Subject: New spinning reel for our starter range

Hello,

We sell rod-and-reel sets to beginners and families who fish lakes and rivers for trout and perch. We need our own small spinning reel for them, 100,000 a year. It has to leave the factory for no more than 8 euros, so please spend only where the angler feels it.

It hangs under rods with a 17 mm reel seat. The seat's hoods take a foot 58 to 65 mm long and up to 14 mm wide, with tips standing no more than 3 mm above the barrel. The neck passes between the fingers, so keep it under 10 mm front to back there. The reel may weigh 240 g without line. It ships ready to fish in a carton 135 mm inside each way.

It should hold 150 m of 0.25 mm line and bring in at least 0.6 m per handle turn when full. Line must not slip in behind the spool. The drag must adjust during a fight, from under 3 N to at least 30 N on a full spool, and a 40 N pull must break nothing. People will wind against 10 N for long spells, and now and then shove the handle with 50 N.

When winding stops, the rotor may run back 5 degrees at most. At three handle turns a second the hand should feel no wobble. Left- and right-handers share these sets, so the handle must change sides without tools.

One finger should open the bail with less than 6 N. The first turn of the handle should close it, with no more than 15 N at the knob.

Expect rain, splashes and wet hands, mostly fresh water. It won't be used under water.

Regards,
Purchasing, angling sets

# The design

**What the brief turns into**

A spool filled to 21 mm radius gives 0.132 m a wrap, so 0.6 m needs at least 4.6 rotor turns per handle turn. A 40 N pull puts 40 × 21 = 840 N mm on the spool and, the opposite way, on the rotor. Where the line turns over the roller, the load is 40 × √2 = 57 N. The 8 euros rule out a machined face gear, a second ball bearing and seals.

**Getting the handle's turn round the corner**

1. *A face gear with an offset pinion.* Bevel gears would make the axes meet, and the sliding main shaft would run into the crank axle. With the pinion 7.5 mm below the crank axis, the 3.95 mm shaft passes the 7.8 mm axle with 1.6 mm to spare.
2. *26 teeth on 5.* The ratio is 5.2. A ten-tooth pinion of the same pitch would need a gear about 50 mm across, in a gearbox about 35 mm high inside. The pinion's teeth are a five-start thread, turned in one chucking with its bore. Both gears are hardened stainless steel: a 50 N shove with the rotor held puts an estimated 300 MPa on the face gear's tooth roots and 590 MPa on the pinion's, where zinc allows 220 and brass 300. To save steel and machining, the face gear is a sintered disc, pressed onto a 12 mm hexagon on the zinc drive gear. The shove's 50 × 51.4 = 2,570 N mm loads that hexagon with about 63 MPa, and the teeth push the disc against its shoulder.
3. *A 51.4 mm crank.* Winding against 10 N takes 10 × 21 × 5.2 / 51.4 = 21 N at the paddle, before friction.
4. *Acetal bushes for the axle.* A 50 N push, 75 mm out from the middle plane, loads the nearer bush with about 190 N, and with the rotor held the teeth add up to 160 N: 6.6 MPa in all. Acetal bears about 10 MPa at this slow turning, so that needs no ball bearing. The one ball bearing, 7 × 14 × 5, goes to the faster pinion.

**Spreading the line**

5. *A pin and a cross slot.* A 16:39 gear pair turns a pin 7.5 mm off centre, which slides the shaft 15 mm. A pin on the crank axle itself would give only 5.2 wraps a cycle, nearly 6 mm apart; this gives 12.675 wraps, 2.4 mm apart on average, and the odd fraction shifts each layer. A traverse screw would run more evenly but adds a grooved shaft and follower. The price decides for the pin, although line builds up slightly at the ends.
6. *A skirted spool.* Its skirt runs outside the rotor cup and still overlaps it by 3 mm at full forward stroke, which keeps slack line from dropping behind.

**Letting a fish run**

7. *Drag in the spool's front.* There the washers can be 19.2 mm across and the knob is in reach. A rear drag would need the shaft to turn in its slider and a brake housing in the tail.
8. *Three felt washers.* The spring gives about 82 N/mm and 188 N when tight. At a friction of 0.2 and 6.7 mm mean radius, one felt holds 0.2 × 188 × 6.7 / 21 = 12 N. Two give 24 N, and the shim behind the hub adds only a few uncertain newtons; three give 36 N.
9. *A hard stop.* The drag nut lands on the pressure plate before the spring is overloaded.

**Stopping the rotor at once**

10. *A bought roller clutch.* A ratchet would need 72 teeth for 5 degrees, 0.9 mm apart on a 20 mm wheel. The clutch sits in a hexagon in the housing's nose and runs on a hardened sleeve. There is no switch to pay for.

**Holding the bail open or shut**

11. *One spring over dead centre.* It holds the bail shut with 33 N mm and, after a 110 degree swing, open with 48 N mm. The peak between is about 88 N mm, so a finger at the hoop's crown, 51 mm from the pivots, needs 1.7 N.
12. *A ramp on the housing.* Opening the bail pushes a wire lever 3.5 mm rearward. As the rotor turns, a ramp spread over 130 degrees drives it forward and the bail snaps shut.
13. *Balance.* A zinc weight in the cup counters the hoop, and a zinc bail holder counters the roller.

**Body, neck and handle**

14. *Glass-filled nylon for housing and rotor.* Cast aluminium is stiffer, but about twice as dense and needs trimming. At the neck's thinnest section, 40 N acts up to 105 mm away: 4,200 N mm / 75 mm³ = 56 MPa, which this nylon bears: even moist, it breaks at about 100 MPa.
15. *A through shaft for the handle.* A 4 mm square shaft enters the hollow axle from either side, and a thumb cap draws it tight. A handle screwed into the axle would need a thread of opposite hand at each end.
16. *A rigid aluminium arm.* The reel fits its carton as it is, so a folding joint earns nothing.

**How the pieces are made**

- Housing, side cover, rotor, arm covers, bail arm: moulded nylon, painted. They need draft and even walls; the pinion's two seats are machined in line.
- Spool, rear guard: moulded ABS, chrome plated; the spool's rims are rounded.
- Drag knob: moulded ABS, its rims rolled hot over nut and ring.
- Bushes, spool sleeve, pressure plate, line clip: moulded acetal.
- Collar and thumb cap: moulded nylon. Paddle: TPU over an acetal core.
- Drive gear, oscillation gear, slider, bail holder, weight, spring guide: die-cast zinc; the gear's journals are turned.
- Crank arm: die-cast aluminium, hollowed from its inner side.
- Main shaft, crank shaft: hardened 420 stainless. Clutch sleeve: hardened, ground and chromed bearing steel. Pivot screws, knob pin: headed stainless.
- Face gear: pressed and sintered 420 stainless, hardened. Pinion: turned 420 stainless, hardened, its bore honed.
- Line roller: turned brass. Roller holder and drag nut: headed brass.
- Washers, click wheel, retainer, knob ring: stamped stainless. Bail wire, trip lever, wire clip, springs: bent or coiled stainless wire. Felt washers: die-cut.
- Bought: bearing, clutch, rotor nut, guide rod, cross pin, shims, screws.

**Order of assembly**

1. Put the first bush and shim, the oscillation gear and the slider with its guide rod into the housing.
2. From the front, fit pinion, bearing, clutch, sleeve and retainer.
3. Press the face gear onto the drive gear; add the pair, second shim and bush. Pass the main shaft through the pinion and screw it to the slider.
4. Close the side cover; add the rear guard.
5. Build weight, trip lever, spring, covers and bail onto the rotor. Mount it, tighten its nut and lock that with a screw.
6. Slide on click wheel and shim; press on the spool sleeve. Fit the loaded spool, then the knob.
7. Pass the crank through and tighten the cap.

**Check against the brief**

- Foot: met; 60 mm long (58 to 65), 12 mm wide (up to 14), hollowed for 17 mm, tips under 2.5 mm above the barrel (up to 3).
- Neck: met; 8.0 to 9.3 mm over the 16 mm between the fingers (under 10).
- Mass: met; 210 g (up to 240).
- Carton: met; 118 × 118 × 119 mm (135 inside).
- Line: to be tested; about 199 m laid side by side, so 150 m fits if the winding is at least three quarters as dense.
- Retrieve: met; 0.69 m (at least 0.6).
- Line behind the spool: to be tested; the skirt always overlaps the cup by 3 mm, but the gap between them is over 1 mm, so thin slack line might creep in. If it does, the skirt needs an inner lip nearer the cup.
- Drag: 36 N calculated, and free with the knob backed off; the felt's friction is to be tested. The same setting pulls about 57 N near the bare arbor, so the angler must ease it as line runs out. That is above the 40 N pull that must break nothing, and the buyer has yet to say whether beginners can be relied on for it.
- 40 N pull: neck calculated at 56 MPa; the whole load path is to be tested. Full drag together with a hard push on the crank is not for long spells.
- Winding against 10 N: to be tested for wear; the tooth estimates below scale by 21 / 50 to about 130 MPa in the face gear and 250 MPa in the pinion. These steels endure roughly 200 and 450 MPa over many cycles; zinc and brass would endure only 50 and 140. The teeth, and the main shaft in the pinion's bore, now run steel on steel and must stay greased.
- 50 N shove: met by calculation at the gears, even if the rotor is held. Estimated root stresses are 300 MPa in the face gear (about 600 allowed) and 590 MPa in the pinion (about 1,000 allowed). That holds for a rare load, not for many cycles, so heavy fish must be lifted with the rod and the slack wound in. The rest of the load path is to be tested.
- Run-back: to be tested; the hexagon gives about 1 degree, the clutch adds its own, and the sleeve's flats allow up to 3 more if the nut's clamping lets the sleeve slip. The rotor's flats have the same play, so slip at both would make 7 degrees and miss the 5. Either the clamping must be shown to hold 840 N mm although the nylon hub creeps, or the flats must fit closer.
- Wobble: to be tested; about 5 g mm of unbalance estimated.
- Changing sides: met; thumb cap only.
- Opening the bail: force met by calculation; 1.7 N at the crown, under 5 N 20 mm from the pivots (under 6). **Missed** over the ramp's high part, as told next.
- Closing it: **missed** when dry, and to be tested; estimated 5 to 10 N greased, but 35 N dry, so the ramp must stay greased. Rain can wash the grease out, so the wire lever needs an acetal sleeve where it rubs, with a wider slot and its leg moved forward to clear ramp and flange, and a softer bail spring, with a weaker hold, if the dry force still tops 15 N. Sleeve, slot and spring have to be worked out together and tried dry; the model that follows doesn't have the sleeved lever, and can't be released without it. Over the ramp's high part, roughly its last 45 degrees, the bail won't stay open; a shorter high part must be worked out too, or the buyer asked whether turning the handle a little first will do.
- Splashes: to be tested; overlaps and grease, no seals. The hardened steel gears, and the porous sintered disc above all, can rust where water washes the grease off, so the disc's pores must be sealed.
- Cost: not costed. One ball bearing, the pin drive and the absent seals serve it; the steel gears add to it. Quotes at 100,000 a year must settle the 8 euros before release.

design.py (build123d, millimetres) builds the pieces and their assembly, and ends with product, the parts list, where each made piece names the folder of its shop programs. Its other words: bodies: what moves as one, the first standing still; joins: how the copies of a body hold; joints: a tree, each at 0 in the pose drawn; holds_by: the pair that keeps a setting, or hand, or load; stops: copies that meet at the end of a range; loops: pins that close a linkage; couples: gears, screws, belts and cables; followers: pushed along until they touch; plucks: bent aside at the tip; springs: their two ends; order: each copy with the way it comes from, and how far; show: about six seconds of the product at work; stands: false if it is held, hung or bolted down; mounted: what a wall, door or bench holds; comes_out: pulls right out; along: threaded on before the wire is fixed; pushed: stays until it is moved on; yearly: how many are made in a year; spec: the ratings, loads, sizes and flows of such a product. Part 1 of 3:

FILE: design.py
"""Front-drag spinning reel, size 2000.

Reel axes: x along the spool toward the tail, z toward the foot, the crank on the -y side;
the origin is on the spool axis under the crank."""
from functools import cache
from itertools import accumulate, pairwise
from math import acos, asin, atan2, copysign, cos, degrees, hypot, pi, radians, sin, sqrt, tan

from build123d import *


DRAFT, EDGE, LEAD_IN = 1, 0.3, 0.5
MAX_DRAG, HAND_FORCE = 40, 50  # newtons on the line and on the paddle
TILT, LIFT = 21, 24.25
CRANK_POSE, ROTOR_POSE, PIN_POSE, PADDLE_POSE, CLIP_POSE, KNOB_POSE = 229.5, -15, 40, 29, 22, 14

# Holes for the 2.2 mm and the 2 mm screws
PILOT, CLEARANCE, COUNTERBORE = 1.85, 2.4, 4.8
SMALL_PILOT, SMALL_CLEARANCE, SMALL_COUNTERBORE = 1.6, 2.2, 4.3

# Gears: a 26:5 face gear drive, and 16:39 spur gears to the oscillation pin; at 12.675 wraps a cycle each layer lies beside the last
CRANK_Z = 7.5
FACE_TEETH, FACE_R, FACE_TIP, FACE_ROOT, FACE_BACK = 26, 12.8, -3.7, -5, -6.7
FACE_AF, FACE_SEAT_R = 12, 8  # the hexagon and the shoulder that carry the face gear
FACE_TOOTH = [  # radius; across the tooth: root, tip, tip, root
    (9.7, -1.56, -1.13, -0.59, 0.04), (10.3, -1.45, -1.09, -0.38, 0.19), (10.9, -1.43, -1.06, -0.08, 0.39),
    (11.5, -1.39, -0.91, 0.26, 0.65), (12.1, -1.25, -0.72, 0.47, 1.07), (12.6, -1.08, -0.49, 0.68, 1.41)]
# The pinion's teeth lean 60 degrees, too far for the hob: they are a five-start left-hand worm
PINION_TEETH, LEAD, WORM_D, WORM_ROOT_D, WORM_FLOOR, WORM_ANGLE = 5, 15.25, 9.7, 7.1, 1.3, 45
MODULE, SPUR_TEETH, OSC_TEETH, CENTRES, SHIFT, OSC_SHIFT, BACKLASH = 0.6, 16, 39, 16.8, 0.45, 0.08, 0.08
OSC_X = sqrt(CENTRES ** 2 - CRANK_Z ** 2)
OSC_FRONT, OSC_BACK, OSC_POST_D, OSC_POST_Y, OSC_FLOOR = 5.1, 7.2, 4.8, 7.4, 11.4
THROW, OSC_PIN_D = 7.5, 3
AXLE_D, AXLE_END, AXLE_SHOULDER, SQUARE, NECK_Y, NECK_R = 7.8, 15.2, 7.4, 4, -3.3, 5.8
BUSH_D, BUSH_BORE, BUSH_SEAT, BUSH_LENGTH, BUSH_FLANGE, BUSH_FLANGE_D = 10, 8, 8.6, 6, 0.8, 11.2
KEY_W, KEY_R, KEY_LENGTH = 1.6, 5.5, 3
GEAR_SHIM_D, GEAR_SHIM_T = 11, 0.3  # picked from 0.1 to 0.5, to set the mesh and the end play

# Pinion, bearing 687 and a roller clutch in a hexagon cup
PINION_D, PINION_FLATS, PINION_PITCH, TAIL_D, TAIL_BORE = 7, 5.8, 0.75, 5.95, 6
TAIL_X, TEETH_X, BEARING_X, PINION_NOSE = -4.2, -6.8, -15, -44.2
BEARING_D, BEARING_W, CLUTCH_BORE, CLUTCH_AF, CLUTCH_W, NOSE_AF = 14, 5, 10, 16, 12, 20.4
CLUTCH_X = BEARING_X - BEARING_W
NOSE_X, FLATS_END = CLUTCH_X - CLUTCH_W, CLUTCH_X + 0.2
SLEEVE_D, SLEEVE_LENGTH, SLEEVE_EDGE = 9.97, 12.6, 0.4
RETAINER_T, RETAINER_D, RETAINER_BORE, RETAINER_PCD = 0.8, 26, 11, 21
RETAINER_ANGLES = (90, 210, 330)
SEAT_BORE = BEARING_D - 0.06

# Main shaft and slider
SLIDER_X = OSC_X + THROW * cos(radians(PIN_POSE))
SHAFT_D, SHAFT_BORE, SHAFT_FLATS, TANG, TANG_HOLE = 3.95, 4, 3, 2, 2.1
SHAFT_TIP, SHAFT_THREAD_END, SHAFT_SHOULDER, DRAG_THREAD, DRAG_PITCH = -72.9, -63.5, -46.5, 4, 0.7
SLIDER_SCREW, SLIDER_BACK, SLIDER_LUG = -5.2, 4.9, -6
TANG_X, SHAFT_END = SLIDER_X - 9, SLIDER_X - 1.8
ROD_Z, ROD_D, ROD_X, ROD_LENGTH = -11.3, 2, -1.4, 28
WAVE_T = 0.5  # the wave washer that locks the slider screw

# Body
FRONT_X, FLANGE_X, FLANGE_R, BOTTOM, FLOOR_Z = -13.2, -15.3, 18.2, -16.3, -13.7
NEAR, PANEL, FAR, BOSS_Y, WALL = 8.8, 10.8, 10, 14.8, 1.7
SEAM = [(-7.3, 25.9), (18, 19.4)]
TUB = [(-14.5, BOTTOM), (28, BOTTOM), (28, 11), SEAM[1], SEAM[0], (-7.6, 20.4, 9), (-14.5, 16)]
TUB_BEVEL = [2, 0, 0, 0, 0.8, 1.2, 0]
ROOM = [(FRONT_X, FLOOR_Z), (30, FLOOR_Z), (30, 16.6), (15, 16.6, 2), (11.5, 19.2, 5), (-3, 21.3, 12), (FRONT_X, 14.7)]
PANEL_FOOT = [(-14.5, -14.5), (30, -14.5), (30, 0), (14.5, 18.6, 17), (-3, 22.3, 12), (-14.5, 12.2)]
PANEL_BEVEL = [1.6, 0, 2.2, 2.2, 2.2, 0]
TAIL = [(8, BOTTOM), (25.7, BOTTOM + 0.3, 4.5), (35.5, -0.7, 4.5), (29.5, 9, 20), (8, 35)]
GUARD_EDGE = [(45, -20), (45, 30), (19, 30), (13.2, 25.2), (21.8, 11.2, 30), (26.6, 1.8, 4), (20.6, -8.4, 25), (14, -14.4), (14, -20)]
GUARD_WALL, GUARD_TOP, STRAP = 1.2, 20.5, 4
COVER_SCREWS, COVER_SEAT = [(-2.1, 22.5), (-4.5, ROD_Z)], -7.4
COVER_PEGS, COVER_PEG_D, COVER_PEG_H = [(-5.4, 22.3), (-2.1, -14.3)], 2, 2.5  # they locate the side cover
GUARD_SCREW, GUARD_SEAT = (30.8, 0), 6
STEM = [  # height; front, flat from, flat to, rear
    (17, -6, 2, 20.5, 22.5, 8.8), (22, -6.6, 1, 16.5, 18.7, 8.8), (27, -7.4, -0.4, 12.3, 14.6, 7.4), (33, -9.9, -2.9, 7.3, 9.5, 5.4),
    (41, -13.9, -8.5, 0.4, 2.5, 4.5), (47, -16.7, -12.6, -4.9, -2.7, 4.5), (52.5, -18.9, -15.7, -9.4, -7.3, 4.7),
    (58, -20, -17.4, -12.6, -10.7, 5.2), (64, -20.2, -17.7, -14.2, -12.2, 5.6), (70, -20.2, -17.8, -14.2, -12.1, 5.6),
    (74.5, -20.7, -17.9, -14.2, -11.8, 5.6), (77.3, -22.5, -18.5, -13.7, -10.1, 5.6), (79.2, -26.5, -20, -12.3, -6, 5.6), (81.6, -34, -26, -6, 2, 5.7)]
STEM_SHOULDER, STEM_FLARE, STEM_FAR = 3.2, 40, 4.5  # below the flare's height only the near side widens to the body
# The foot fits a 17 mm reel seat.
FOOT_AT, FOOT_TILT, FOOT_LENGTH, FOOT_HALF, SEAT_D, SEAT_DEPTH = (-16.2, 0, 84.7), -1.3, 60, 6, 17, 1.4
STEM_FLUTE = [  # a shallow flute evens the wall on the far side: height, from, to, floor
    (25, -3, 8, 4.9), (29, -4.8, 6.5, 1.5), (35, -7, 3.6, 1.4), (41, -9.8, -0.9, 1.6), (47, -13.2, -6, 1.6), (52, -15.4, -10.1, 1.5), (57, -16.5, -13.5, 5.4)]
# The stem is cored from the gearbox and from the foot: height; x from, to; y from, to
STEM_CORE = [(18, -0.9, 11.5, -5.2, -0.02), (25, -0.8, 10.6, -5, -0.3), (32, -0.7, 5.5, -3.4, -1)]
NECK_CORE = [(54.5, -17, -13.9, -1.3, 1.3), (75.5, -17.4, -13.65, -1.55, 1.55), (79, -20.5, -11.8, -1.6, 1.6), (86, -28, -4.5, -1.7, 1.7)]
RAMP = [(170, -0.1), (185, 0.3), (220, 0.85), (255, 1.85), (285, 3.1), (300, 3.5)]  # trips the bail, gently at first: angle, lift
RAMP_R, RAMP_W = 15, 1.8

# Rotor
ROTOR_BACK, CUP_FRONT, CUP_R, CUP_BORE, SKIRT_BORE = -12.6, -43.5, 18.9, 17.2, 19
WEB_BACK, WEB_FRONT, NUT_AF, NUT_H, LOCK_R = -38.5, -40.3, 10, 3, 7.1
YOKE = [  # x, z of the inner face and of the spine; band from, to (fractions); half widths of band (in, out) and spine
    (-21.3, 0, -12.2, 0, 0.17, 0.55, 21.3, 21.3, 20.5), (-21.3, 7, -12.2, 8, 0.17, 0.55, 20.1, 20, 19),
    (-21.3, 13.5, -12.2, 16.5, 0.17, 0.55, 16.8, 16.2, 13.6), (-21.4, 18, -12.3, 25, 0.14, 0.5, 14, 12.6, 8),
    (-22.5, 21, -14.6, 30, 0.1, 0.5, 12.2, 10.9, 5.6), (-25.8, 23.2, -22.5, 32, 0.08, 0.52, 10.8, 10, 5.2),
    (-34.5, 25, -33, 33.4, 0.08, 0.68, 9.2, 8.8, 5), (-44, 25.7, -44, 33.8, 0.08, 0.76, 8.2, 8, 5), (-55, 26.1, -55, 33.8, 0.08, 0.76, 7.8, 7.6, 5)]
PIVOT_X, HUB_R, ARM_TOP, HUB_Z = -45.8, 8, 31.1, 31.3
COVER_LINE = [(-39.3, 30.6), (-33, 30, 30), (-23.5, 27, 6), (-10, 27)]
# Each arm has a pocket under its cover
POCKET = [(PIVOT_X - 6.4, -6.4, 6.3), (-14.4, -8.2, 2), (-14.4, 8.2, 2), (PIVOT_X - 6.4, 6.4, 6.3)]
POCKET_FLOOR = [(-56, 27.1), (-44, 27), (-35, 26.3, 30), (-25.5, 24.6, 8), (-19, 20.8, 3), (-10, 20.8)]
ARM_SCREW_X, ARM_SCREW_Z = -17.2, 28.9
COVER_ROOM = [(-43, 6, 30.9, 32.3), (-36, 6.8, 30.5, 32.2), (-30, 7.5, 29.5, 31.8), (-23, 8.3, 27.4, 30.9), (-19, 8.2, 26.6, 30), (-15.2, 6, 26.3, 28.2)]  # x, half width, edge, top
# The zinc bail holder balances the roller, and a weight in the cup balances the hoop
WEIGHT_R, WEIGHT_W, WEIGHT_T, WEIGHT_ARC, WEIGHT_SEAT, WEIGHT_ANGLE = 14.3, 5.4, 4, 120, 1.4, 0

# Bail mechanism, with the angles of its pins when shut
SWING, SPRING_R, SPRING_PIN, LUG_FROM, LUG_TO = 110, 4.9, 94, 290, 335
SPRING_Z, SPRING_SEAT, GUIDE_HEAD, GUIDE_LENGTH, GUIDE_PEG_D = -29, -27.2, 1.5, 20.4, 2.2
BAIL_SPRING = dict(wire=0.65, outer=3.9, active_coils=13, free_length=19.6)
# The trip lever's hook lies in a groove of the bail arm, whose ends move it only in the last third of each swing
TRIP_D, TRIP_BEND, TRIP_Y, TRIP_Z, TRIP_LEG_X, TRIP_FOOT, TRIP_TRAVEL, TRIP_PLAY = 1.6, 2.4, 5.4, 27.9, -19.9, 13, 3.5, 0.15
CHEEK = [(-38.8, -12), (-13, -12), (-23.5, -4.5, 1.2), (-21, -2), (-10, -2), (-10, TRIP_Y), (-22, TRIP_Y), (-13, 12), (-38.8, 12)]  # fills the arm that takes the line's pull
PIVOT_D, PIVOT_SHOULDER, PIVOT_HEAD, PIVOT_HEAD_H, PIVOT_SLOT, HEAD_ROUND = 4, 2.4, 6.4, 1.5, 0.8, 0.8
PIVOT_THREAD, PIVOT_PITCH, PIVOT_LENGTH, PIVOT_BOSS = 2.5, 0.45, 5, HUB_Z - 0.1

# Bail arms, roller and wire; the roller trails the pivot, so that the line's pull keeps the bail shut
ROLLER_X, ROLLER_Y, ROLLER_Z, ROLLER_YAW, ROLLER_SEAT = -19.4, 15.5, 36.5, 8, 2.9
HEAD_Z, HEAD_R, HEAD_T, LEVER_FOOT, HOLDER_TIP, PIN_DEPTH = 37.4, 5.9, 4.2, [(-12, 32.6), (-7, 31.4)], -18.6, 2
LEVER_PLAN = [(-27, ROLLER_Y - 0.06), (-13.2, ROLLER_Y - 0.06, 2), (-10.2, 5, 15), (-6.5, -2.5), (-3.5, -2.5), (-3.5, 8, 15), (-9, ROLLER_Y + HEAD_T, 6), (-27, ROLLER_Y + HEAD_T)]
COVER_PASS = [(10.4, 31), (5.4, 34.1), (-5, 34.1), (-5, 31)]  # the room that the open bail arm leaves for the arm cover
SPINDLE_D, SPINDLE, CONE_R, CONE_TOP_R, CONE_FOOT, CONE_TOP, CONE_DIMPLE = 4, 5.2, 5.2, 3.3, 7, 10.2, 1.1
SPIGOT, SPINDLE_THREAD, SHROUD_D, SHROUD = 1.6, 5.4, 8.5, 0.6  # the spindle stands in a socket, and both ends of the roller run in cups
ROLLER_D, ROLLER_WAIST, ROLLER_BORE, ROLLER_W, ROLLER_BUSH_W, ROLLER_RIM, ROLLER_GROOVE_R = 8, 7, 5.8, 5.4, 5.5, 0.7, 1.5
WIRE_D, WIRE_DEPTH, WIRE_UP, WIRE_LEAD, WIRE_KNEE, HOOP_Y = 2, 4, 24, 2.6, (4.1, -13, -0.9), -14
SOCKET_X, SOCKET_Z, SOCKET_MOUTH, SOCKET_END = -58.3, -33.7, -7, 3.5
SOCKET_DEPTH, WIRE_FLAT, FLAT_W, FLAT_T, FLAT_RUN = 8, 3.2, 1.96 * WIRE_D, 0.4 * WIRE_D, 1.2 * WIRE_D  # the wire's flattened end

# Spool and drag knob
SPOOL_FRONT, LIP_X, SKIRT_FRONT, SKIRT_END, SPOOL_R, ARBOR_R = -72.9, -68, -48.9, -27.3, 22.1, 13.3
RIBS, RIB_PITCH, FIRST_RIB, BEADS = 12, 1.3, -65.3, (-32.3, -31, -29.7)
LINE_CLIP_X, LINE_CLIP_PEGS, LINE_CLIP_FLOOR, PEG_D, PEG_END = -45.1, (-1.4, 1.4), 21.4, 1.4, 19.85
LINE_WEDGE = [(-44.2, 0), (-42.6, 0.3), (-41.8, 0.8), (-41.8, 0)]  # under the clip
KNOB_R, KNOB_BACK, KNOB_FACE, KNOB_FRONT = 12.7, -72, -73.8, -78.6
GRIP, GRIP_HUB = [(-11.7, -3.4, 1.5), (0, -2.2), (11.7, -3.4, 1.5), (11.7, 3.4, 1.5), (0, 2.2), (-11.7, 3.4, 1.5)], 11.4

# Drag and clicker, inside the spool
WELL_R, WELL_FLOOR, KNOB_RECESS_R, KNOB_RECESS = 10, -54.3, 13, -69.6
CLICK_T, SHIM_T, FELT_T, WASHER_T, WASHER_D, EAR_R, EAR_W, PLATE_T = 0.8, 0.8, 0.8, 0.8, 19.2, 11.2, 3, 1
SPOOL_HUB = SHAFT_SHOULDER - CLICK_T - SHIM_T
SPOOL_BORE, JOURNAL_D = 6.6, 6.45
STACK = [WELL_FLOOR - k * (FELT_T + WASHER_T) for k in range(4)]
CLIP_X, CLIP_WIRE, GROOVE_R, GROOVE_W = STACK[3] - 0.8, 0.8, 10.35, 1
CLICK_TEETH, CLICK_D, CLICK_WIRE, CLICK_SCREW_R = 16, 13, 0.4, 9
CLICK_X = SHAFT_SHOULDER - CLICK_T / 2
DRAG_SPRING = dict(wire=2, outer=11.5, active_coils=2, free_length=12.7)
DRAG_SLACK, DRAG_FITTED, DRAG_TIGHT, DRAG_NUT_AF, DRAG_FLANGE, DRAG_BARREL, DRAG_BARREL_D = 12.6, 11.2, 10.4, 12, 1.5, 4, 7
DRAG_NUT_X = STACK[3] - PLATE_T - DRAG_FITTED
RIM_R, RIM_BORE, RIM_ROLLED, RIM_T = 8.15, 7.1, 5.9, 1
# The pressure plate is a cup round the spring, captive behind a ring in the knob's skirt; at full drag the nut lands on its boss
PLATE_H, PLATE_R, PLATE_WALL, PLATE_FLANGE_R = PLATE_T + DRAG_TIGHT - DRAG_BARREL, 7, 0.9, 7.9
KNOB_SKIRT_R, LIP_BORE, LIP_ROLLED, LIP_T, RING_T = 9.55, 8.6, 7.9, 0.8, 0.6
RING_X = STACK[3] - PLATE_H + PLATE_T + DRAG_SLACK - DRAG_FITTED
FLUTES, FLUTE_R, FLUTES_X, TONGUE_W, NUB_R, NUB_D = 36, 8.55, -68.5, 3, 8.4, 1  # two tongues of the plate click in the skirt's flutes

# Crank
CRANK_R, CRANK_ROOT = 51.4, -29.5
CRANK_SOCKET, CROSS_PIN_Y, CROSS_PIN_D, CROSS_PIN_L, CRANK_SHAFT_END = -43.5, -40.5, 1.5, 10, 13  # the square shaft is pinned in the arm
CRANK_PATH = [  # along the arm, y, slope; half thickness, half width
    (0, CRANK_ROOT, 0, 7, 7), (0, -32, 0, 7, 7), (0, -34.5, 1, 7, 7), (0, -37, 5, 7, 7.1), (1.4, -44, 32, 6.3, 7.1), (7, -48.8, 64, 4.8, 6.8),
    (17, -52, 78, 3.8, 6.1), (29, -54.1, 82, 3.3, 5.4), (34.5, -54.8, 83, 3.1, 5.1), (40, -55.5, 84, 2.9, 4.8), (45.7, -56.1, 85, 2.7, 4.5), (CRANK_R, -56.6, 85, 2.6, 4.2)]
CHANNEL = [(3.9, -2.6, 1.5), (CRANK_R - 6, -2.2, 1.5), (CRANK_R - 6, 2.2, 1.5), (3.9, 2.6, 1.5)]  # cores the arm from its inner side
CHANNEL_FLOOR = [(0, -46), (8, -51, 12), (20, -53.8, 30), (CRANK_R, -57)]
HUB_PANEL, HUB_PANEL_SIZE, HUB_PANEL_LEAN = (0.3, -42.5), (5.5, 2.4), -65  # an oval, sunk into the side of the elbow
EYE_D, EYE_IN, EYE_OUT = 9.6, -53.5, -59.8
PADDLE = [(0, 5.6, 5.2), (3, 7.6, 6.3), (8, 9.2, 6), (14, 10.1, 5.3), (20, 10.4, 5.2), (24.5, 10.4, 5.9), (27.5, 10.3, 6.4), (29.6, 9.5, 6.1), (30.6, 7.8, 5.1)]
PADDLE_BORE, PADDLE_RECESS_D, PADDLE_SEAT, PADDLE_PLAY = 5, 7, 22.5, 0.2
DIMPLES = [(0, 5.4, 12), (-4.6, 5, 21.5), (4.6, 5, 21.5)]
KNOB_HEAD_D, KNOB_MARK_D = 6.3, 3.6
KNOB_PIN_D, KNOB_STEP_D, KNOB_STEP_L, RIVET_D = 4.8, 5.2, 3, 4  # the step bears the wide end of the paddle's drafted bore
CORE_D, CORE_FIN, CORE_FIN_T, CORE_FIN_L = 7.7, 7, 2.8, 17  # the paddle's hard core
CAP_D, CAP_H, CAP_SEAT, CAP_THREAD, CAP_FLUTES = 16, 6, 2.5, 7, 12  # a thumb screw


# ---------------------------------------------------------------- drawing aids
ADD, CUT, COMMON, ASIDE = Mode.ADD, Mode.SUBTRACT, Mode.INTERSECT, Mode.PRIVATE


def side(y):
    """Sketch plane for x, z; it faces the crank."""
    return Plane.XZ.offset(-y)


def across(x):
    """Sketch plane for y, z; it faces the tail."""
    return Plane.YZ.offset(x)


def level(z):
    return Plane.XY.offset(z)


def polar(r, angle):
    return r * cos(radians(angle)), r * sin(radians(angle))


def outline(points):
    """A polygon; a third number rounds that corner."""
    face = Face(Wire.make_polygon([p[:2] for p in points]))
    for u, v, r in (p for p in points if len(p) > 2):
        face = face.fillet_2d(r, [face.vertices().sort_by_distance((u, v, 0))[0]])
    return face if face.normal_at().Z > 0 else -face


def inset(points, by):
    """An anticlockwise polygon with each side moved in by its own amount."""
    by = by if isinstance(by, list) else [by] * len(points)
    ways = [(Vector(b[:2]) - Vector(a[:2])).normalized() for a, b in zip(points, points[1:] + points[:1])]
    moved = [Vector(p[:2]) + (ways[k] * by[k - 1] - ways[k - 1] * by[k]) / ways[k - 1].cross(ways[k]).Z for k, p in enumerate(points)]
    return [(m.X, m.Y, *(max(r - b, 0.5) for r in p[2:])) for m, p, b in zip(moved, points, by)]


def box(u0, u1, v0, v1, *corner):
    return [(u0, v0, *corner), (u1, v0, *corner), (u1, v1, *corner), (u0, v1, *corner)]


def hexagon(af, *corner):
    return [(*polar(af / sqrt(3), 60 * k), *corner) for k in range(6)]


def sector(r0, r1, a0, a1):
    return [polar(r0, a0), polar(r1, a0), polar(r1, a1), polar(r0, a1)]

def keyed(d, flats):
    """A round with two flats."""
    return (Face(Wire.make_circle(d / 2)) & Face.make_rect(flats, 2 * d)).faces()[0]


def place(solid, mode):
    if mode != ASIDE:
        add(solid, mode=mode)
    return solid


def pad(plane, shape, height, taper=DRAFT, mode=ADD):
    """Extrudes a polygon or face from the plane, either way, narrowing by the taper."""
    face = shape if isinstance(shape, Face) else outline(shape)
    solid = Solid.extrude(face, (0, 0, abs(height)))
    if taper:
        solid = solid.draft(solid.faces() - solid.faces().filter_by(Plane.XY), Plane.XY, taper)
    return place(plane * (solid if height > 0 else solid.mirror(Plane.XY)), mode)


def peg(plane, at, d, height, taper=DRAFT, mode=ADD):
    """A round boss or hole from the plane, either way, narrowing by the taper."""
    base = Plane(plane.from_local_coords(at), x_dir=plane.x_dir, z_dir=plane.z_dir * copysign(1, height))
    top = d / 2 - abs(height) * tan(radians(taper))
    return place(Solid.make_cone(d / 2, top, abs(height), base) if taper else Solid.make_cylinder(d / 2, abs(height), base), mode)


ABOUT_X, ABOUT_Z = Plane.XY, Plane.ZX

def about_y(x=0, z=0):
    return Plane((x, 0, z), x_dir=(0, 1, 0), z_dir=(0, 0, -1))


def spin(plane, profile, mode=ADD):
    """Revolves a profile of (along, radius) points about the plane's first axis."""
    return place(plane * Solid.revolve(outline(profile), 360, Axis.X), mode)


def tiers(levels, mode=ADD):
    """A ruled loft through (y, polygon) levels."""
    return place(Solid.make_loft([side(y) * outline(points).outer_wire() for y, points in levels], ruled=True), mode)


def flow(rings, mode=ADD):
    """A smooth loft through polygons, which keeps their corners as creases."""
    rings = [[Vector(p) for p in ring] for ring in rings]
    steps = [0, *accumulate(sum((q - p).length for p, q in zip(a, b)) / len(a) for a, b in pairwise(rings))]
    rails = [Edge.make_spline(list(points), parameters=steps) for points in zip(*rings)]
    faces = [Face.make_surface_from_curves(a, b) for a, b in pairwise(rails + rails[:1])]
    return place(Solid(Shell(faces + [Face(Wire.make_polygon(rings[k])) for k in (0, -1)])).fix(), mode)


def oval(a, b, fullness):
    points = [[r * copysign(abs(v) ** (2 / fullness), v) for r, v in zip((a, b), polar(1, 22.5 * k + 11.25))] for k in range(16)]
    return Wire([Edge.make_spline([Vector(p) for p in points], periodic=True, parameters=list(range(17)))])


def centre_line(corners):
    """Straights and bends, in turn, through (point, bend radius) corners."""
    points, edges = [Vector(p) for p, _ in corners], []
    start = points[0]
    for a, b, c, (_, radius) in zip(points, points[1:], points[2:], corners[1:]):
        into, out = (b - a).normalized(), (c - b).normalized()
        reach = radius * tan(radians(into.get_angle(out)) / 2)
        if (b - into * reach - start).length > 1e-3:
            edges += [Edge.make_line(start, b - into * reach), Edge.make_tangent_arc(b - into * reach, into, b + out * reach)]
        else:
            edges[-1] = Edge.make_three_point_arc(edges[-1] @ 0, start, b + out * reach)
        start = b + out * reach
    return [*edges, Edge.make_line(start, points[-1])]


def bent(corners, d):
    path = Wire(centre_line(corners))
    with BuildPart() as wire:
        with BuildSketch(Plane(path @ 0, z_dir=path % 0)):
            Circle(d / 2)
        sweep(path=path)
    return wire.part


def toothed(teeth, radii, half, phase=0):
    """The section of a toothed wheel; half gives half a tooth's angle at the root, middle and tip radii."""
    root, _, tip = radii
    with BuildSketch() as wheel:
        with BuildLine():
            for at in (phase + 360 * k / teeth for k in range(teeth)):
                rise, fall = ([polar(r, at + way * half(r)) for r in radii] for way in (-1, 1))
                ThreePointArc(rise)
                ThreePointArc(rise[2], polar(tip, at), fall[2])
                ThreePointArc(fall[::-1])
                ThreePointArc(fall[0], polar(root, at + 180 / teeth), polar(root, at + 360 / teeth - half(root)))
        make_face()
    return wheel.face()


def gear_radii(teeth, shift):
    return [MODULE * (teeth / 2 + shift + height) for height in (-1.25, 0, 1)]


def gear(teeth, shift, phase=0):
    """An involute spur gear, 20 degrees pressure angle."""
    pitch = MODULE * teeth / 2
    involute = lambda r: tan(a := acos(min(1, pitch * cos(radians(20)) / r))) - a
    half = lambda r: degrees((pi / 2 + 2 * shift * tan(radians(20))) / teeth - BACKLASH / 2 / pitch + involute(pitch) - involute(r))
    return toothed(teeth, gear_radii(teeth, shift), half, phase)


# ---------------------------------------------------------------- body
def tub(face_y, mode=ADD):
    """The outside of one half of the gearbox."""
    return tiers([(0, TUB), (face_y / 2, inset(TUB, 0.06)), (face_y, inset(TUB, [b + 0.12 for b in TUB_BEVEL]))], mode)


def room(floor_y, grow=0, mode=CUT):
    """The inside of one half."""
    return tiers([(copysign(0.5, -floor_y), inset(ROOM, -grow)), (floor_y + copysign(grow, floor_y), inset(ROOM, 0.12 - grow))], mode)


def panel_room(grow=0, mode=CUT):
    """The inside of the side cover's raised panel."""
    rings = [(WALL - NEAR, [1.6, -1, 3, 3, 3, -1]), (WALL - PANEL - grow, [2.8, -1, 4, 4, 4, -1])]
    return tiers([(y, inset(PANEL_FOOT, [b - grow for b in by])) for y, by in rings], mode)


def crank_boss(way, face):
    """The cone round the axle."""
    spin(about_y(0, CRANK_Z), [(way * y, r) for y, r in [(face - 1, 0), (face - 1, 10.6), (BOSS_Y, 8.7), (BOSS_Y, 0)]])


def bush_seat(way, floor):
    spin(about_y(0, CRANK_Z), [(way * y, r) for y, r in [(floor - 1, 0), (floor - 1, 8.3), (BOSS_Y - 2, 7.7), (BOSS_Y - 2, 6.65), (BUSH_SEAT, 6.55),
                                                         (BUSH_SEAT, BUSH_D / 2), (BOSS_Y + 1, BUSH_D / 2), (BOSS_Y + 1, 0)]], CUT)
    pad(side(way * BUSH_SEAT), box(0, KEY_R + 0.15, CRANK_Z - KEY_W / 2 - 0.15, CRANK_Z + KEY_W / 2 + 0.15), -way * (KEY_LENGTH + 0.3), mode=CUT)


def tail_cut():
    """Takes away what the rear guard replaces."""
    tiers([(-14, inset(GUARD_EDGE, -0.2)), (0, GUARD_EDGE), (14, inset(GUARD_EDGE, -0.2))], CUT)


@cache
def strap():
    """The rim that carries each half of the body on under the guard, with the rear seat of the guide rod."""
    inside = inset(TAIL, 2 * GUARD_WALL)
    with BuildPart() as rim:
        pad(side(0), inset(TAIL, GUARD_WALL + 0.1), -STRAP)
        pad(side(STRAP), [(5, FLOOR_Z), (24.3, FLOOR_Z), (25.4, -12.6), (25.4, -9.3), (27, -9.3), inside[2][:2], inside[3][:2], (19.8, 16.6), (16.5, 16.6), (16.5, 30), (5, 30)], STRAP, mode=CUT)
        peg(side(0), GUARD_SCREW, 4.6, -STRAP)
        pad(side(0), box(12, 40, -20, SEAM[1][1]), -STRAP, 0, COMMON)
    return rim.part


def lower_boss(floor, top):
    """Takes the lower cover screw and the front of the guide rod."""
    pad(side(floor), box(COVER_SCREWS[1][0] - 2.3, 1.2, FLOOR_Z - 0.5, ROD_Z + top, 1), floor, 0.6)


def rod_seats(grow=0, mode=CUT):
    return peg(across(ROD_X), (0, ROD_Z), ROD_D + grow, ROD_LENGTH + 2, 0, mode)


def seam_plane(above, lean):
    (x0, z0), (x1, z1) = SEAM
    return Plane((x0, 0, z0 + above), z_dir=Vector(z0 - z1, 0, x1 - x0).normalized() + Vector(0, lean, 0))


def stem_core(sections, mode=CUT):
    return place(Solid.make_loft([level(z) * outline(box(*sides, 1.1)).outer_wire() for z, *sides in sections], ruled=True), mode)


FOOT = Pos(FOOT_AT) * Rot(0, FOOT_TILT, 0)


@cache
def stem():
    with BuildPart() as leg:
        s = STEM_SHOULDER
        flow([[(x, y, z) for x, y in ((x0, 0), (x0 + 0.3, -s), (f0, -h), (f1, -h), (x1 - 0.3, -s), (x1, 0), (x1 - 0.3, s), (f1, far), (f0, far), (x0 + 0.3, s))]
              for z, x0, f0, f1, x1, h in STEM for far in [h if z > STEM_FLARE else STEM_FAR]])
        split(bisect_by=seam_plane(0, 0.012))
        flow([[(x0 - 6, floor + 5, z), (x0, floor, z), (x1, floor, z), (x1 + 6, floor + 5, z)] for z, x0, x1, floor in STEM_FLUTE], CUT)
        sole = lambda end, top, tip, heel: [(-end, top, 0.8), (-end, -tip, 0.8), (0, -heel, 40), (end, -tip, 0.8), (end, top, 0.8)]
        half = FOOT_LENGTH / 2
        rings = [(0, sole(half, 0, 3.4, 6.7)), (3.3, sole(half - 0.2, 0, 3, 5.6)), (FOOT_HALF, sole(half - 1.2, -0.1, 2, 3.8))]
        add(FOOT * tiers([(-y, points) for y, points in rings[:0:-1]] + rings, ASIDE))
        add(FOOT * peg(across(-FOOT_LENGTH), (0, SEAT_D / 2 - SEAT_DEPTH), SEAT_D, 2 * FOOT_LENGTH, 0, ASIDE), mode=CUT)
        stem_core(STEM_CORE)
        stem_core(NECK_CORE)
    return leg.part


def nose_bore(bored, mode=CUT):
    """Keys the clutch, and seats the bearing behind a lead-in and the pinion's tail."""
    mouth, step = SEAT_BORE / 2 + 0.3, CLUTCH_X + 0.2
    r, tail = SEAT_BORE / 2 - 0.25 * (not bored), TAIL_BORE / 2 - 0.2 * (not bored)
    seats = [(step, 0), (step, mouth), (step + 2 * (mouth - r), r), (BEARING_X, r - 0.05 * (not bored)), (BEARING_X, 6), (FRONT_X + 1, 5.9), (FRONT_X + 1, tail), (TAIL_X + 1, tail), (TAIL_X + 1, 0)]
    return pad(across(NOSE_X), hexagon(CLUTCH_AF + 0.3), step - NOSE_X, 0.55, mode), spin(ABOUT_X, seats, mode)


def trip_ramp():
    """A cam on the flange, under the rotor's skirt."""
    section = lambda lift: [(FLANGE_X + 0.5, RAMP_R - RAMP_W / 2 - 0.1), (FLANGE_X + 0.5, RAMP_R + RAMP_W / 2 + 0.1), (FLANGE_X - lift, RAMP_R + RAMP_W / 2), (FLANGE_X - lift, RAMP_R - RAMP_W / 2)]
    flow([[(x, *polar(r, angle)) for x, r in section(lift)] for angle, lift in RAMP])


@cache
def make_housing(bored=True):
    floor = FAR - WALL
    with BuildPart() as housing:
        peg(across(FLANGE_X), (0, 0), 2 * FLANGE_R, FRONT_X - FLANGE_X, 0)
        pad(level(-20), [(-20, -20), (FRONT_X - 0.4, -20), (FRONT_X - 0.1, 0), (FRONT_X - 0.4, 20), (-20, 20)], 40, 0, COMMON)
        tub(FAR)
        add(stem())
        crank_boss(1, FAR)
        spin(about_y(OSC_X, 0), [(FAR - 1, 0), (FAR - 1, 8), (OSC_FLOOR + 2, 5.6, 1), (OSC_FLOOR + 2, 0)])
        tail_cut()
        # nose
        pad(across(FLANGE_X), hexagon(NOSE_AF, 3), NOSE_X - FLANGE_X)
        trip_ramp()
        for angle in RETAINER_ANGLES:
            peg(across(FLANGE_X), polar(RETAINER_PCD / 2, angle), 4.3, NOSE_X - FLANGE_X, 0.6)
            peg(across(NOSE_X), polar(RETAINER_PCD / 2, angle), PILOT, 9, 0.6, CUT)
        room(floor)
        bush_seat(1, floor)
        # post of the oscillation gear
        peg(side(floor), (OSC_X, 0), 9.6, floor - OSC_FLOOR, mode=CUT)
        peg(side(OSC_FLOOR), (OSC_X, 0), OSC_POST_D, OSC_FLOOR - OSC_POST_Y, 0)
        peg(side(OSC_POST_Y), (OSC_X, 0), SMALL_PILOT, -5.1, 0, CUT)
        # seat of the pinion's tail
        seat = [(TEETH_X, -9), (TAIL_X + 0.1, -9), (TAIL_X + 0.1, 3.4), (TAIL_X - 1, 4.8), (TEETH_X, 4.8)]
        pad(side(floor), seat, floor + 2.2, 0.6)
        pad(side(floor), [(TEETH_X, 0), (TAIL_X + 0.1, -1), *seat[2:]], floor - BOSS_Y + 1.9, 0)
        lower_boss(floor, 2.8)
        add(strap())
        for at in COVER_SCREWS:
            peg(side(0), at, PILOT, -7, 0.6, CUT)
        for at in COVER_PEGS:
            peg(side(0), at, COVER_PEG_D + 0.15, -COVER_PEG_H - 0.5, mode=CUT)
        peg(side(COVER_SEAT), COVER_SCREWS[0], COUNTERBORE, 5, -DRAFT, CUT)
        peg(side(0), GUARD_SCREW, SMALL_CLEARANCE, -STRAP, 0, CUT)
        rod_seats()
        nose_bore(bored)
    return housing.part


@cache
def make_side_cover():
    floor = NEAR - WALL
    with BuildPart() as cover:
        tub(-NEAR)
        tiers([(0.5 - NEAR, PANEL_FOOT), (-PANEL, inset(PANEL_FOOT, [b + 0.1 for b in PANEL_BEVEL]))])
        crank_boss(-1, PANEL)
        tail_cut()
        room(-floor)
        panel_room()
        peg(side(WALL - PANEL), (0, CRANK_Z), 14, WALL - PANEL + BUSH_SEAT, 0)
        bush_seat(-1, floor)
        lower_boss(WALL - PANEL, 2.2)
        peg(side(WALL - PANEL), COVER_SCREWS[1], 7.2, -3)
        add(strap().mirror(Plane.XZ))
        pad(level(-20), [(-20, 1), (FRONT_X, 1), (FRONT_X + 0.3, -BOSS_Y), (-20, -BOSS_Y)], 50, 0, CUT)
        for at in COVER_SCREWS:
            peg(side(0), at, CLEARANCE + 0.1, NEAR, 0.6, CUT)
            peg(side(COVER_SEAT), at, COUNTERBORE, 5, -DRAFT, CUT)
        for at in COVER_PEGS:
            peg(side(0), at, COVER_PEG_D, -COVER_PEG_H)
        peg(side(0), GUARD_SCREW, SMALL_PILOT, STRAP, 0, CUT)
        rod_seats()
    return cover.part


def guard_form(wall):
    """The outside of the rear guard, or with a wall the room in it."""
    bevel = [2 + 0.6 * wall, *[3.5 + 0.5 * wall] * 3, 0]
    rings = [(0, inset(TAIL, wall)), (STRAP + 0.6 - 0.4 * wall, inset(TAIL, wall + 0.02)), (FAR + 0.2 - wall, inset(TAIL, bevel))]
    with BuildPart() as form:
        tiers([(-y, points) for y, points in rings[:0:-1]] + rings)
        pad(across(0), box(wall - FAR - 0.3, FAR - wall + 0.3, -20, GUARD_TOP + 0.3 if wall else 40), 40, mode=COMMON)
    return form.part


def guard_hole(mode=CUT):
    return peg(side(STRAP - 0.1), GUARD_SCREW, SMALL_CLEARANCE, -FAR, 0, mode), peg(side(GUARD_SEAT), GUARD_SCREW, SMALL_COUNTERBORE, -30, -DRAFT, mode)


@cache
def make_rear_guard():
    with BuildPart() as guard:
        add(guard_form(0))
        with BuildPart(mode=ASIDE) as hollow:
            add(guard_form(GUARD_WALL))
            pad(across(36), box(STRAP - 0.05, FAR + 1, -3, 3), GUARD_SCREW[0] - 3 - 36, 0.7, CUT)
        add(hollow.part, mode=CUT)
        pad(side(-FAR - 1), GUARD_EDGE, -2 * FAR - 2, 0, COMMON)
        guard_hole()
    return guard.part


@cache
def make_bush():
    r = BUSH_D / 2 - 0.05
    with BuildPart() as bush:
        spin(ABOUT_Z, [(-BUSH_FLANGE, BUSH_BORE / 2), (-BUSH_FLANGE, BUSH_FLANGE_D / 2), (0, BUSH_FLANGE_D / 2), (0, r), (BUSH_LENGTH - 0.4, r),
                       (BUSH_LENGTH, r - 0.2), (BUSH_LENGTH, BUSH_BORE / 2)])
        pad(level(0), box(r - 0.3, KEY_R, -KEY_W / 2, KEY_W / 2), KEY_LENGTH)
    return bush.part


# ---------------------------------------------------------------- drive
def square_bore(mode=CUT):
    """Cored from both ends of the axle."""
    half = SQUARE / 2 + 0.17
    for way in (1, -1):
        pad(side(way * AXLE_END), box(-half, half, -half, half), way * AXLE_END, 0.55, mode)


@cache
def make_face_gear():
    """A sintered disc, pressed onto the drive gear's hexagon."""
    with BuildPart() as face:
        spin(about_y(), [(FACE_BACK, 0), (FACE_BACK, FACE_R), (FACE_ROOT, FACE_R), (FACE_ROOT, 0)])
        tooth = Solid.make_loft([Wire.make_polygon([(u, y, v) for y, v in zip((FACE_ROOT, FACE_TIP, FACE_TIP, FACE_ROOT), row)]) for u, *row in FACE_TOOTH], ruled=True)
        phase = CRANK_POSE - ROTOR_POSE * PINION_TEETH / FACE_TEETH
        add([Rot(0, phase + 360 * k / FACE_TEETH, 0) * tooth for k in range(FACE_TEETH)])
        pad(side(FACE_BACK), hexagon(FACE_AF), FACE_BACK - FACE_ROOT, 0, CUT)
    return face.part


@cache
def make_drive_gear():
    """The axle, with the spur gear and the seat of the face gear."""
    with BuildPart() as drive:
        r = AXLE_D / 2
        spin(about_y(), [(-AXLE_END, 0), (-AXLE_END, r - EDGE), (EDGE - AXLE_END, r), (-AXLE_SHOULDER, r), (-AXLE_SHOULDER, FACE_SEAT_R - 0.1), (FACE_BACK, FACE_SEAT_R),
                         (FACE_BACK, NECK_R + 0.1), (NECK_Y, NECK_R), (NECK_Y, r), (AXLE_END - EDGE, r), (AXLE_END, r - EDGE), (AXLE_END, 0)])
        pad(side(FACE_BACK), hexagon(FACE_AF), FACE_BACK - FACE_ROOT, 0)
        pad(side(OSC_FRONT), gear(SPUR_TEETH, SHIFT), OSC_FRONT - AXLE_SHOULDER, 0.6)
        square_bore()
    return drive.part


@cache
def make_pinion():
    groove = lambda r: WORM_FLOOR + (2 * r - WORM_ROOT_D) * tan(radians(WORM_ANGLE / 2))
    teeth = toothed(PINION_TEETH, (WORM_ROOT_D / 2, (WORM_ROOT_D + WORM_D) / 4, WORM_D / 2), lambda r: 180 / PINION_TEETH - 180 * groove(r) / LEAD)
    length, r = TEETH_X - BEARING_X, PINION_D / 2
    with BuildPart() as pinion:
        spin(ABOUT_X, [(PINION_NOSE, 0), (PINION_NOSE, r - LEAD_IN), (PINION_NOSE + LEAD_IN, r), (BEARING_X, r), (BEARING_X, TAIL_D / 2), (TAIL_X, TAIL_D / 2), (TAIL_X, 0)])
        add(Solid.extrude_linear_with_rotation(across(BEARING_X) * teeth, (BEARING_X, 0, 0), (length, 0, 0), -360 * length / LEAD))
        for way in (1, -1):
            pad(across(PINION_NOSE), box(way * PINION_FLATS / 2, way * r * 2, -r, r), FLATS_END - PINION_NOSE, 0, CUT)
        peg(across(PINION_NOSE), (0, 0), SHAFT_BORE, TAIL_X - PINION_NOSE, 0, CUT)
    return pinion.part


def pinion_hole():
    return keyed(PINION_D + 0.1, PINION_FLATS + 0.1)


@cache
def make_clutch_sleeve():
    """Plated up to 10 h6, for the bore of the roller clutch."""
    r = SLEEVE_D / 2
    with BuildPart() as sleeve:
        spin(ABOUT_Z, [(0, 0), (0, r - SLEEVE_EDGE), (SLEEVE_EDGE, r), (SLEEVE_LENGTH - SLEEVE_EDGE, r), (SLEEVE_LENGTH, r - SLEEVE_EDGE), (SLEEVE_LENGTH, 0)])
        pad(level(0), pinion_hole(), SLEEVE_LENGTH, 0, CUT)
    return sleeve.part


@cache
def make_retainer():
    with BuildPart() as retainer:
        with BuildSketch():
            Circle(RETAINER_D / 2)
            Circle(RETAINER_BORE / 2, mode=CUT)
            with Locations([polar(RETAINER_PCD / 2, a) for a in RETAINER_ANGLES]):
                Circle(CLEARANCE / 2, mode=CUT)
        extrude(amount=RETAINER_T)
    return retainer.part


@cache
def make_oscillation_gear():
    centres = degrees(atan2(-CRANK_Z, OSC_X))
    phase = centres + 180 + 180 / OSC_TEETH - (CRANK_POSE - centres) * SPUR_TEETH / OSC_TEETH - PIN_POSE
    with BuildPart() as wheel:
        pad(side(OSC_BACK), gear(OSC_TEETH, OSC_SHIFT, phase), OSC_BACK - OSC_FRONT, 0)
        peg(side(OSC_BACK), (0, 0), 8.8, OSC_BACK - OSC_FLOOR + 0.1, 2)
        peg(side(OSC_FRONT), (THROW, 0), OSC_PIN_D, 2.9, 0)
        peg(side(OSC_FRONT), (0, 0), 6.6, OSC_FRONT - OSC_POST_Y - 0.1, 3, CUT)
        peg(side(OSC_FRONT), (0, 0), OSC_POST_D + 0.2, OSC_FRONT - OSC_FLOOR, 0, CUT)
    return wheel.part


def slot(r, more):
    with BuildSketch() as sketch:
        SlotCenterToCenter(2 * (THROW + more), 2 * r, rotation=90)
    return sketch.face()

@cache
def make_slider(drilled=True):
    with BuildPart() as slider:
        pad(side(SLIDER_BACK), slot(3.1, 0), SLIDER_BACK - TANG / 2, 2)
        pad(side(SLIDER_BACK), box(SLIDER_SCREW - 2.5, -2.2, -3.2, 3.2, 0.8), SLIDER_BACK + 0.6, 1.5)
        pad(side(SLIDER_BACK), box(SLIDER_LUG, -0.5, ROD_Z - 2.25, ROD_Z + 2.4, 0.8), SLIDER_BACK + 2.1, 1.2)
        pad(side(TANG / 2), box(-10, 0, -SHAFT_BORE / 2, SHAFT_BORE / 2), 3, -2, CUT)
        pad(side(SLIDER_BACK), slot(OSC_PIN_D / 2 + 0.05, 0.15), 8, -1, CUT)
        if drilled:
            peg(side(SLIDER_BACK), (SLIDER_SCREW, 0), 2, 4, 0, CUT)
            peg(across(-8), (0, ROD_Z), ROD_D + 0.1, 9, 0, CUT)
    return slider.part

@cache
def make_main_shaft():
    r = SHAFT_D / 2
    with BuildPart() as shaft:
        spin(ABOUT_X, [(SHAFT_TIP, 0), (SHAFT_TIP, DRAG_THREAD / 2 - LEAD_IN), (SHAFT_TIP + LEAD_IN, DRAG_THREAD / 2), (SHAFT_THREAD_END, DRAG_THREAD / 2),
                       (SHAFT_THREAD_END, r), (SHAFT_END - EDGE, r), (SHAFT_END, r - EDGE), (SHAFT_END, 0)])
        for way in (1, -1):
            pad(across(SHAFT_TIP), box(way * SHAFT_FLATS / 2, way * 3, -3, 3), SHAFT_SHOULDER - SHAFT_TIP, 0, CUT)
            pad(across(TANG_X), box(way * TANG / 2, way * 3, -3, 3), SHAFT_END - TANG_X, 0, CUT)
        peg(side(3), (SLIDER_X + SLIDER_SCREW, 0), TANG_HOLE, 6, 0, CUT)
    return shaft.part


# ---------------------------------------------------------------- rotor and bail
FLIP = Rot(180, 0, 0)  # from the roller's arm to the other
TRIP_HOOK = Vector(PIVOT_X - TRIP_TRAVEL / 2, TRIP_Y)
SPRING_HOOK = Vector(PIVOT_X, 0, SPRING_Z) + Vector(polar(SPRING_R, SPRING_PIN))
SPRING_LINE = Vector(SPRING_SEAT, 0, SPRING_Z) - SPRING_HOOK
BAIL_FITTED = SPRING_LINE.length - GUIDE_HEAD - 0.5


@cache
def yoke():
    """The band that runs from the tip of one arm round the cup to the other, with its crown."""
    rings = []
    for way, rows in ((-1, YOKE[:0:-1]), (1, YOKE)):
        for x0, z0, x1, z1, start, end, inner, outer, spine in rows:
            half = [(x0 + (x1 - x0) * t, w, way * (z0 + (z1 - z0) * t)) for t, w in ((0, inner - 1.3), (start, inner), (end, outer), (1, spine))]
            rings.append(half + [(x, -y, z) for x, y, z in half[::-1]])
    with BuildPart() as band:
        flow(rings)
        split(bisect_by=across(ROTOR_BACK), keep=Keep.BOTTOM)
    return band.part


def cover_zone():
    return pad(side(20), [*COVER_LINE, (COVER_LINE[-1][0], 40), (COVER_LINE[0][0], 40)], 40, 0, ASIDE)


def arm_pocket(cheeks):
    """The hollow of one arm, round its screw boss and cheeks."""
    with BuildPart() as pocket:
        pad(level(34), inset(POCKET, -0.1), -14)
        pad(side(20), [*POCKET_FLOOR, (-10, 40), (-56, 40)], 40, 0, COMMON)
        pad(level(20), box(ARM_SCREW_X - 2.3, -10, -2.6, 2.6, 1), COVER_LINE[-1][1] - 20, mode=CUT)
        for cheek in cheeks:
            pad(level(20), cheek, 15, mode=CUT)
    return pocket.part


def trip_plan(front, rear):
    """The trip lever's width, with its play."""
    return box(front, rear, TRIP_Y - TRIP_D / 2 - TRIP_PLAY, TRIP_Y + TRIP_D / 2 + TRIP_PLAY)


def trip_slot(mode=CUT):
    """Guides the trip lever's leg through the wall of the cup, next to the ramp."""
    end, start = TRIP_D / 2 + TRIP_PLAY, 16
    return pad(level(start), trip_plan(TRIP_LEG_X - end, TRIP_LEG_X + TRIP_TRAVEL + end), TRIP_Z - start, -0.55, mode)


@cache
def make_rotor(tapped=True):
    with BuildPart() as rotor:
        add(yoke())
        with BuildPart(mode=ASIDE) as trim:
            pad(level(20), box(-60, PIVOT_X, -12, 12), 16, 0)
            peg(level(20), (PIVOT_X, 0), 2 * HUB_R + 1, 16, mode=CUT)
            pad(side(20), [(-60, ARM_TOP - 0.5), (PIVOT_X - 1.2, ARM_TOP - 0.5), (PIVOT_X - 0.2, ARM_TOP), (COVER_LINE[0][0], ARM_TOP), (COVER_LINE[0][0], 40), (-60, 40)], 40, 0)
        for turn, cheeks in ((Rot(), [CHEEK]), (FLIP, [])):
            for tool in (trim.part, cover_zone(), arm_pocket(cheeks)):
                add(turn * tool, mode=CUT)
            add(turn * peg(level(26.5), (PIVOT_X, 0), 5.2, PIVOT_BOSS - 26.5, mode=ASIDE))
            add(turn * peg(level(HUB_Z), (PIVOT_X, 0), *((PIVOT_THREAD, -7) if tapped else (1.8, -4)), 0, ASIDE), mode=CUT)
            add(turn * peg(level(COVER_LINE[-1][1]), (ARM_SCREW_X, 0), SMALL_PILOT, -5, 0, ASIDE), mode=CUT)
        # roller side: the two stops of the bail, whose tops bear its hub, and the trip lever's channel
        for a0, a1 in ((LUG_TO, LUG_TO + 32), (LUG_FROM - SWING - 28, LUG_FROM - SWING)):
            pad(Plane((PIVOT_X, 0, 26.5)), sector(2.2, 7.7, a0, a1), PIVOT_BOSS - 26.5, 0)
        bed = COVER_LINE[-1][1]
        pad(level(bed), trip_plan(PIVOT_X, TRIP_LEG_X), 5, -DRAFT, CUT)
        pad(level(bed), trip_plan(TRIP_LEG_X - TRIP_BEND - TRIP_PLAY, TRIP_LEG_X), TRIP_Z - TRIP_BEND - 0.2 - bed, 0, CUT)
        # other side: the forked seat of the bail spring
        pad(level(-23.6), box(SPRING_SEAT, SPRING_SEAT + 2.3, -3.4, 3.4), SPRING_Z - 1.7 + 23.6, 0.6)
        pad(level(SPRING_Z + 1), [(SPRING_SEAT + x, y) for x, y in ((-1, -1.25), (1, -1.25), (3, -1.8), (3, 1.8), (1, 1.25), (-1, 1.25))], -3, -DRAFT, CUT)
        # cup
        spin(ABOUT_X, [(-18, 0), (-18, CUP_R + 0.3), (CUP_FRONT, CUP_R - 0.1, 0.5), (CUP_FRONT, CUP_BORE + 0.1), (WEB_FRONT, CUP_BORE - 0.1), (WEB_FRONT, 0)])
        hub = CLUTCH_X - SLEEVE_LENGTH
        spin(ABOUT_X, [(hub, 0), (hub, 5.3), (WEB_BACK, 5.6, 1), (WEB_BACK, CUP_BORE - 0.1, 1), (FLANGE_X - 1, CUP_BORE + 0.3), (FLANGE_X - 1, SKIRT_BORE), (-10, SKIRT_BORE + 0.1), (-10, 0)], CUT)
        for at in ((0, LOCK_R), polar(WEIGHT_R, WEIGHT_ANGLE)):
            peg(across(WEB_BACK), at, 4.4, 3.2)
            peg(across(WEB_FRONT), at, SMALL_PILOT, 6, 0, CUT)
        trip_slot()
        pad(across(WEB_FRONT), pinion_hole(), 10, 0, CUT)
    return rotor.part


@cache
def make_balance_weight():
    with BuildPart() as weight:
        with BuildSketch(mode=ASIDE) as arc:
            SlotArc(Edge.make_circle(WEIGHT_R, start_angle=-WEIGHT_ARC / 2, end_angle=WEIGHT_ARC / 2), WEIGHT_W)
        pad(level(0), arc.face(), WEIGHT_T, 1.5)
        peg(level(0), (WEIGHT_R, 0), SMALL_CLEARANCE, WEIGHT_T, 0, CUT)
        pad(level(WEIGHT_SEAT), box(WEIGHT_R - WEIGHT_W, WEIGHT_R + WEIGHT_W, -SMALL_COUNTERBORE / 2, SMALL_COUNTERBORE / 2), WEIGHT_T, -3, CUT)
    return weight.part


def arm_cover_room(grow=0):
    rings = [[(y, z + grow) for y, z in ((-w - grow - 0.2, 24), (w + grow + 0.2, 24), (w + grow, edge), (3.8, top), (-3.8, top), (-w - grow, edge))] for _, w, edge, top in COVER_ROOM]
    return Solid.make_loft([across(row[0]) * Wire.make_polygon(ring) for row, ring in zip(COVER_ROOM, rings)], ruled=True)


@cache
def make_arm_cover():
    with BuildPart() as cover:
        add(yoke())
        add(cover_zone(), mode=COMMON)
        with BuildPart(mode=ASIDE) as hollow:
            add(arm_cover_room())
            peg(level(34), (ARM_SCREW_X, 0), 6.4, -12, mode=CUT)
        add(hollow.part, mode=CUT)
        # the roof that holds the trip lever down
        rear, roof = TRIP_LEG_X + TRIP_TRAVEL + TRIP_D / 2 + 0.2, TRIP_Z + TRIP_D / 2 + TRIP_PLAY
        pad(side(TRIP_Y + 1), [(-26, 24), (rear, 24), (rear, roof, TRIP_BEND + TRIP_D / 2), (-26, roof)], 2, 0, CUT)
        peg(level(36), (PIVOT_X, 0), 2 * HUB_R + 0.9, -7, mode=CUT)
        peg(level(25), (ARM_SCREW_X, 0), SMALL_CLEARANCE, 10, 0, CUT)
        peg(level(ARM_SCREW_Z), (ARM_SCREW_X, 0), SMALL_COUNTERBORE, 5, -DRAFT, CUT)
    return cover.part


PIVOT_SEAT = PIVOT_BOSS + PIVOT_SHOULDER - 0.15
YAW = Pos(PIVOT_X, 0, 0) * Rot(0, 0, ROLLER_YAW)
ROLLER = YAW * Plane((ROLLER_X, ROLLER_Y, ROLLER_Z), x_dir=(1, 0, 0), z_dir=(0, -1, 0)).location  # z from the bail arm toward the wire


def bail_hub(widest, top):
    spin(ABOUT_Z, [(HUB_Z, 0), (HUB_Z, HUB_R - 0.1), (widest, HUB_R), (top - 1.5, HUB_R - 0.1, 2), (top, HUB_R - 2.6, 2.5), (top, 0)])


def pivot_hole():
    peg(level(HUB_Z), (0, 0), PIVOT_D + 0.15, 6, 0, CUT)
    peg(level(PIVOT_SEAT), (0, 0), PIVOT_HEAD + 0.4, 8, -DRAFT, CUT)
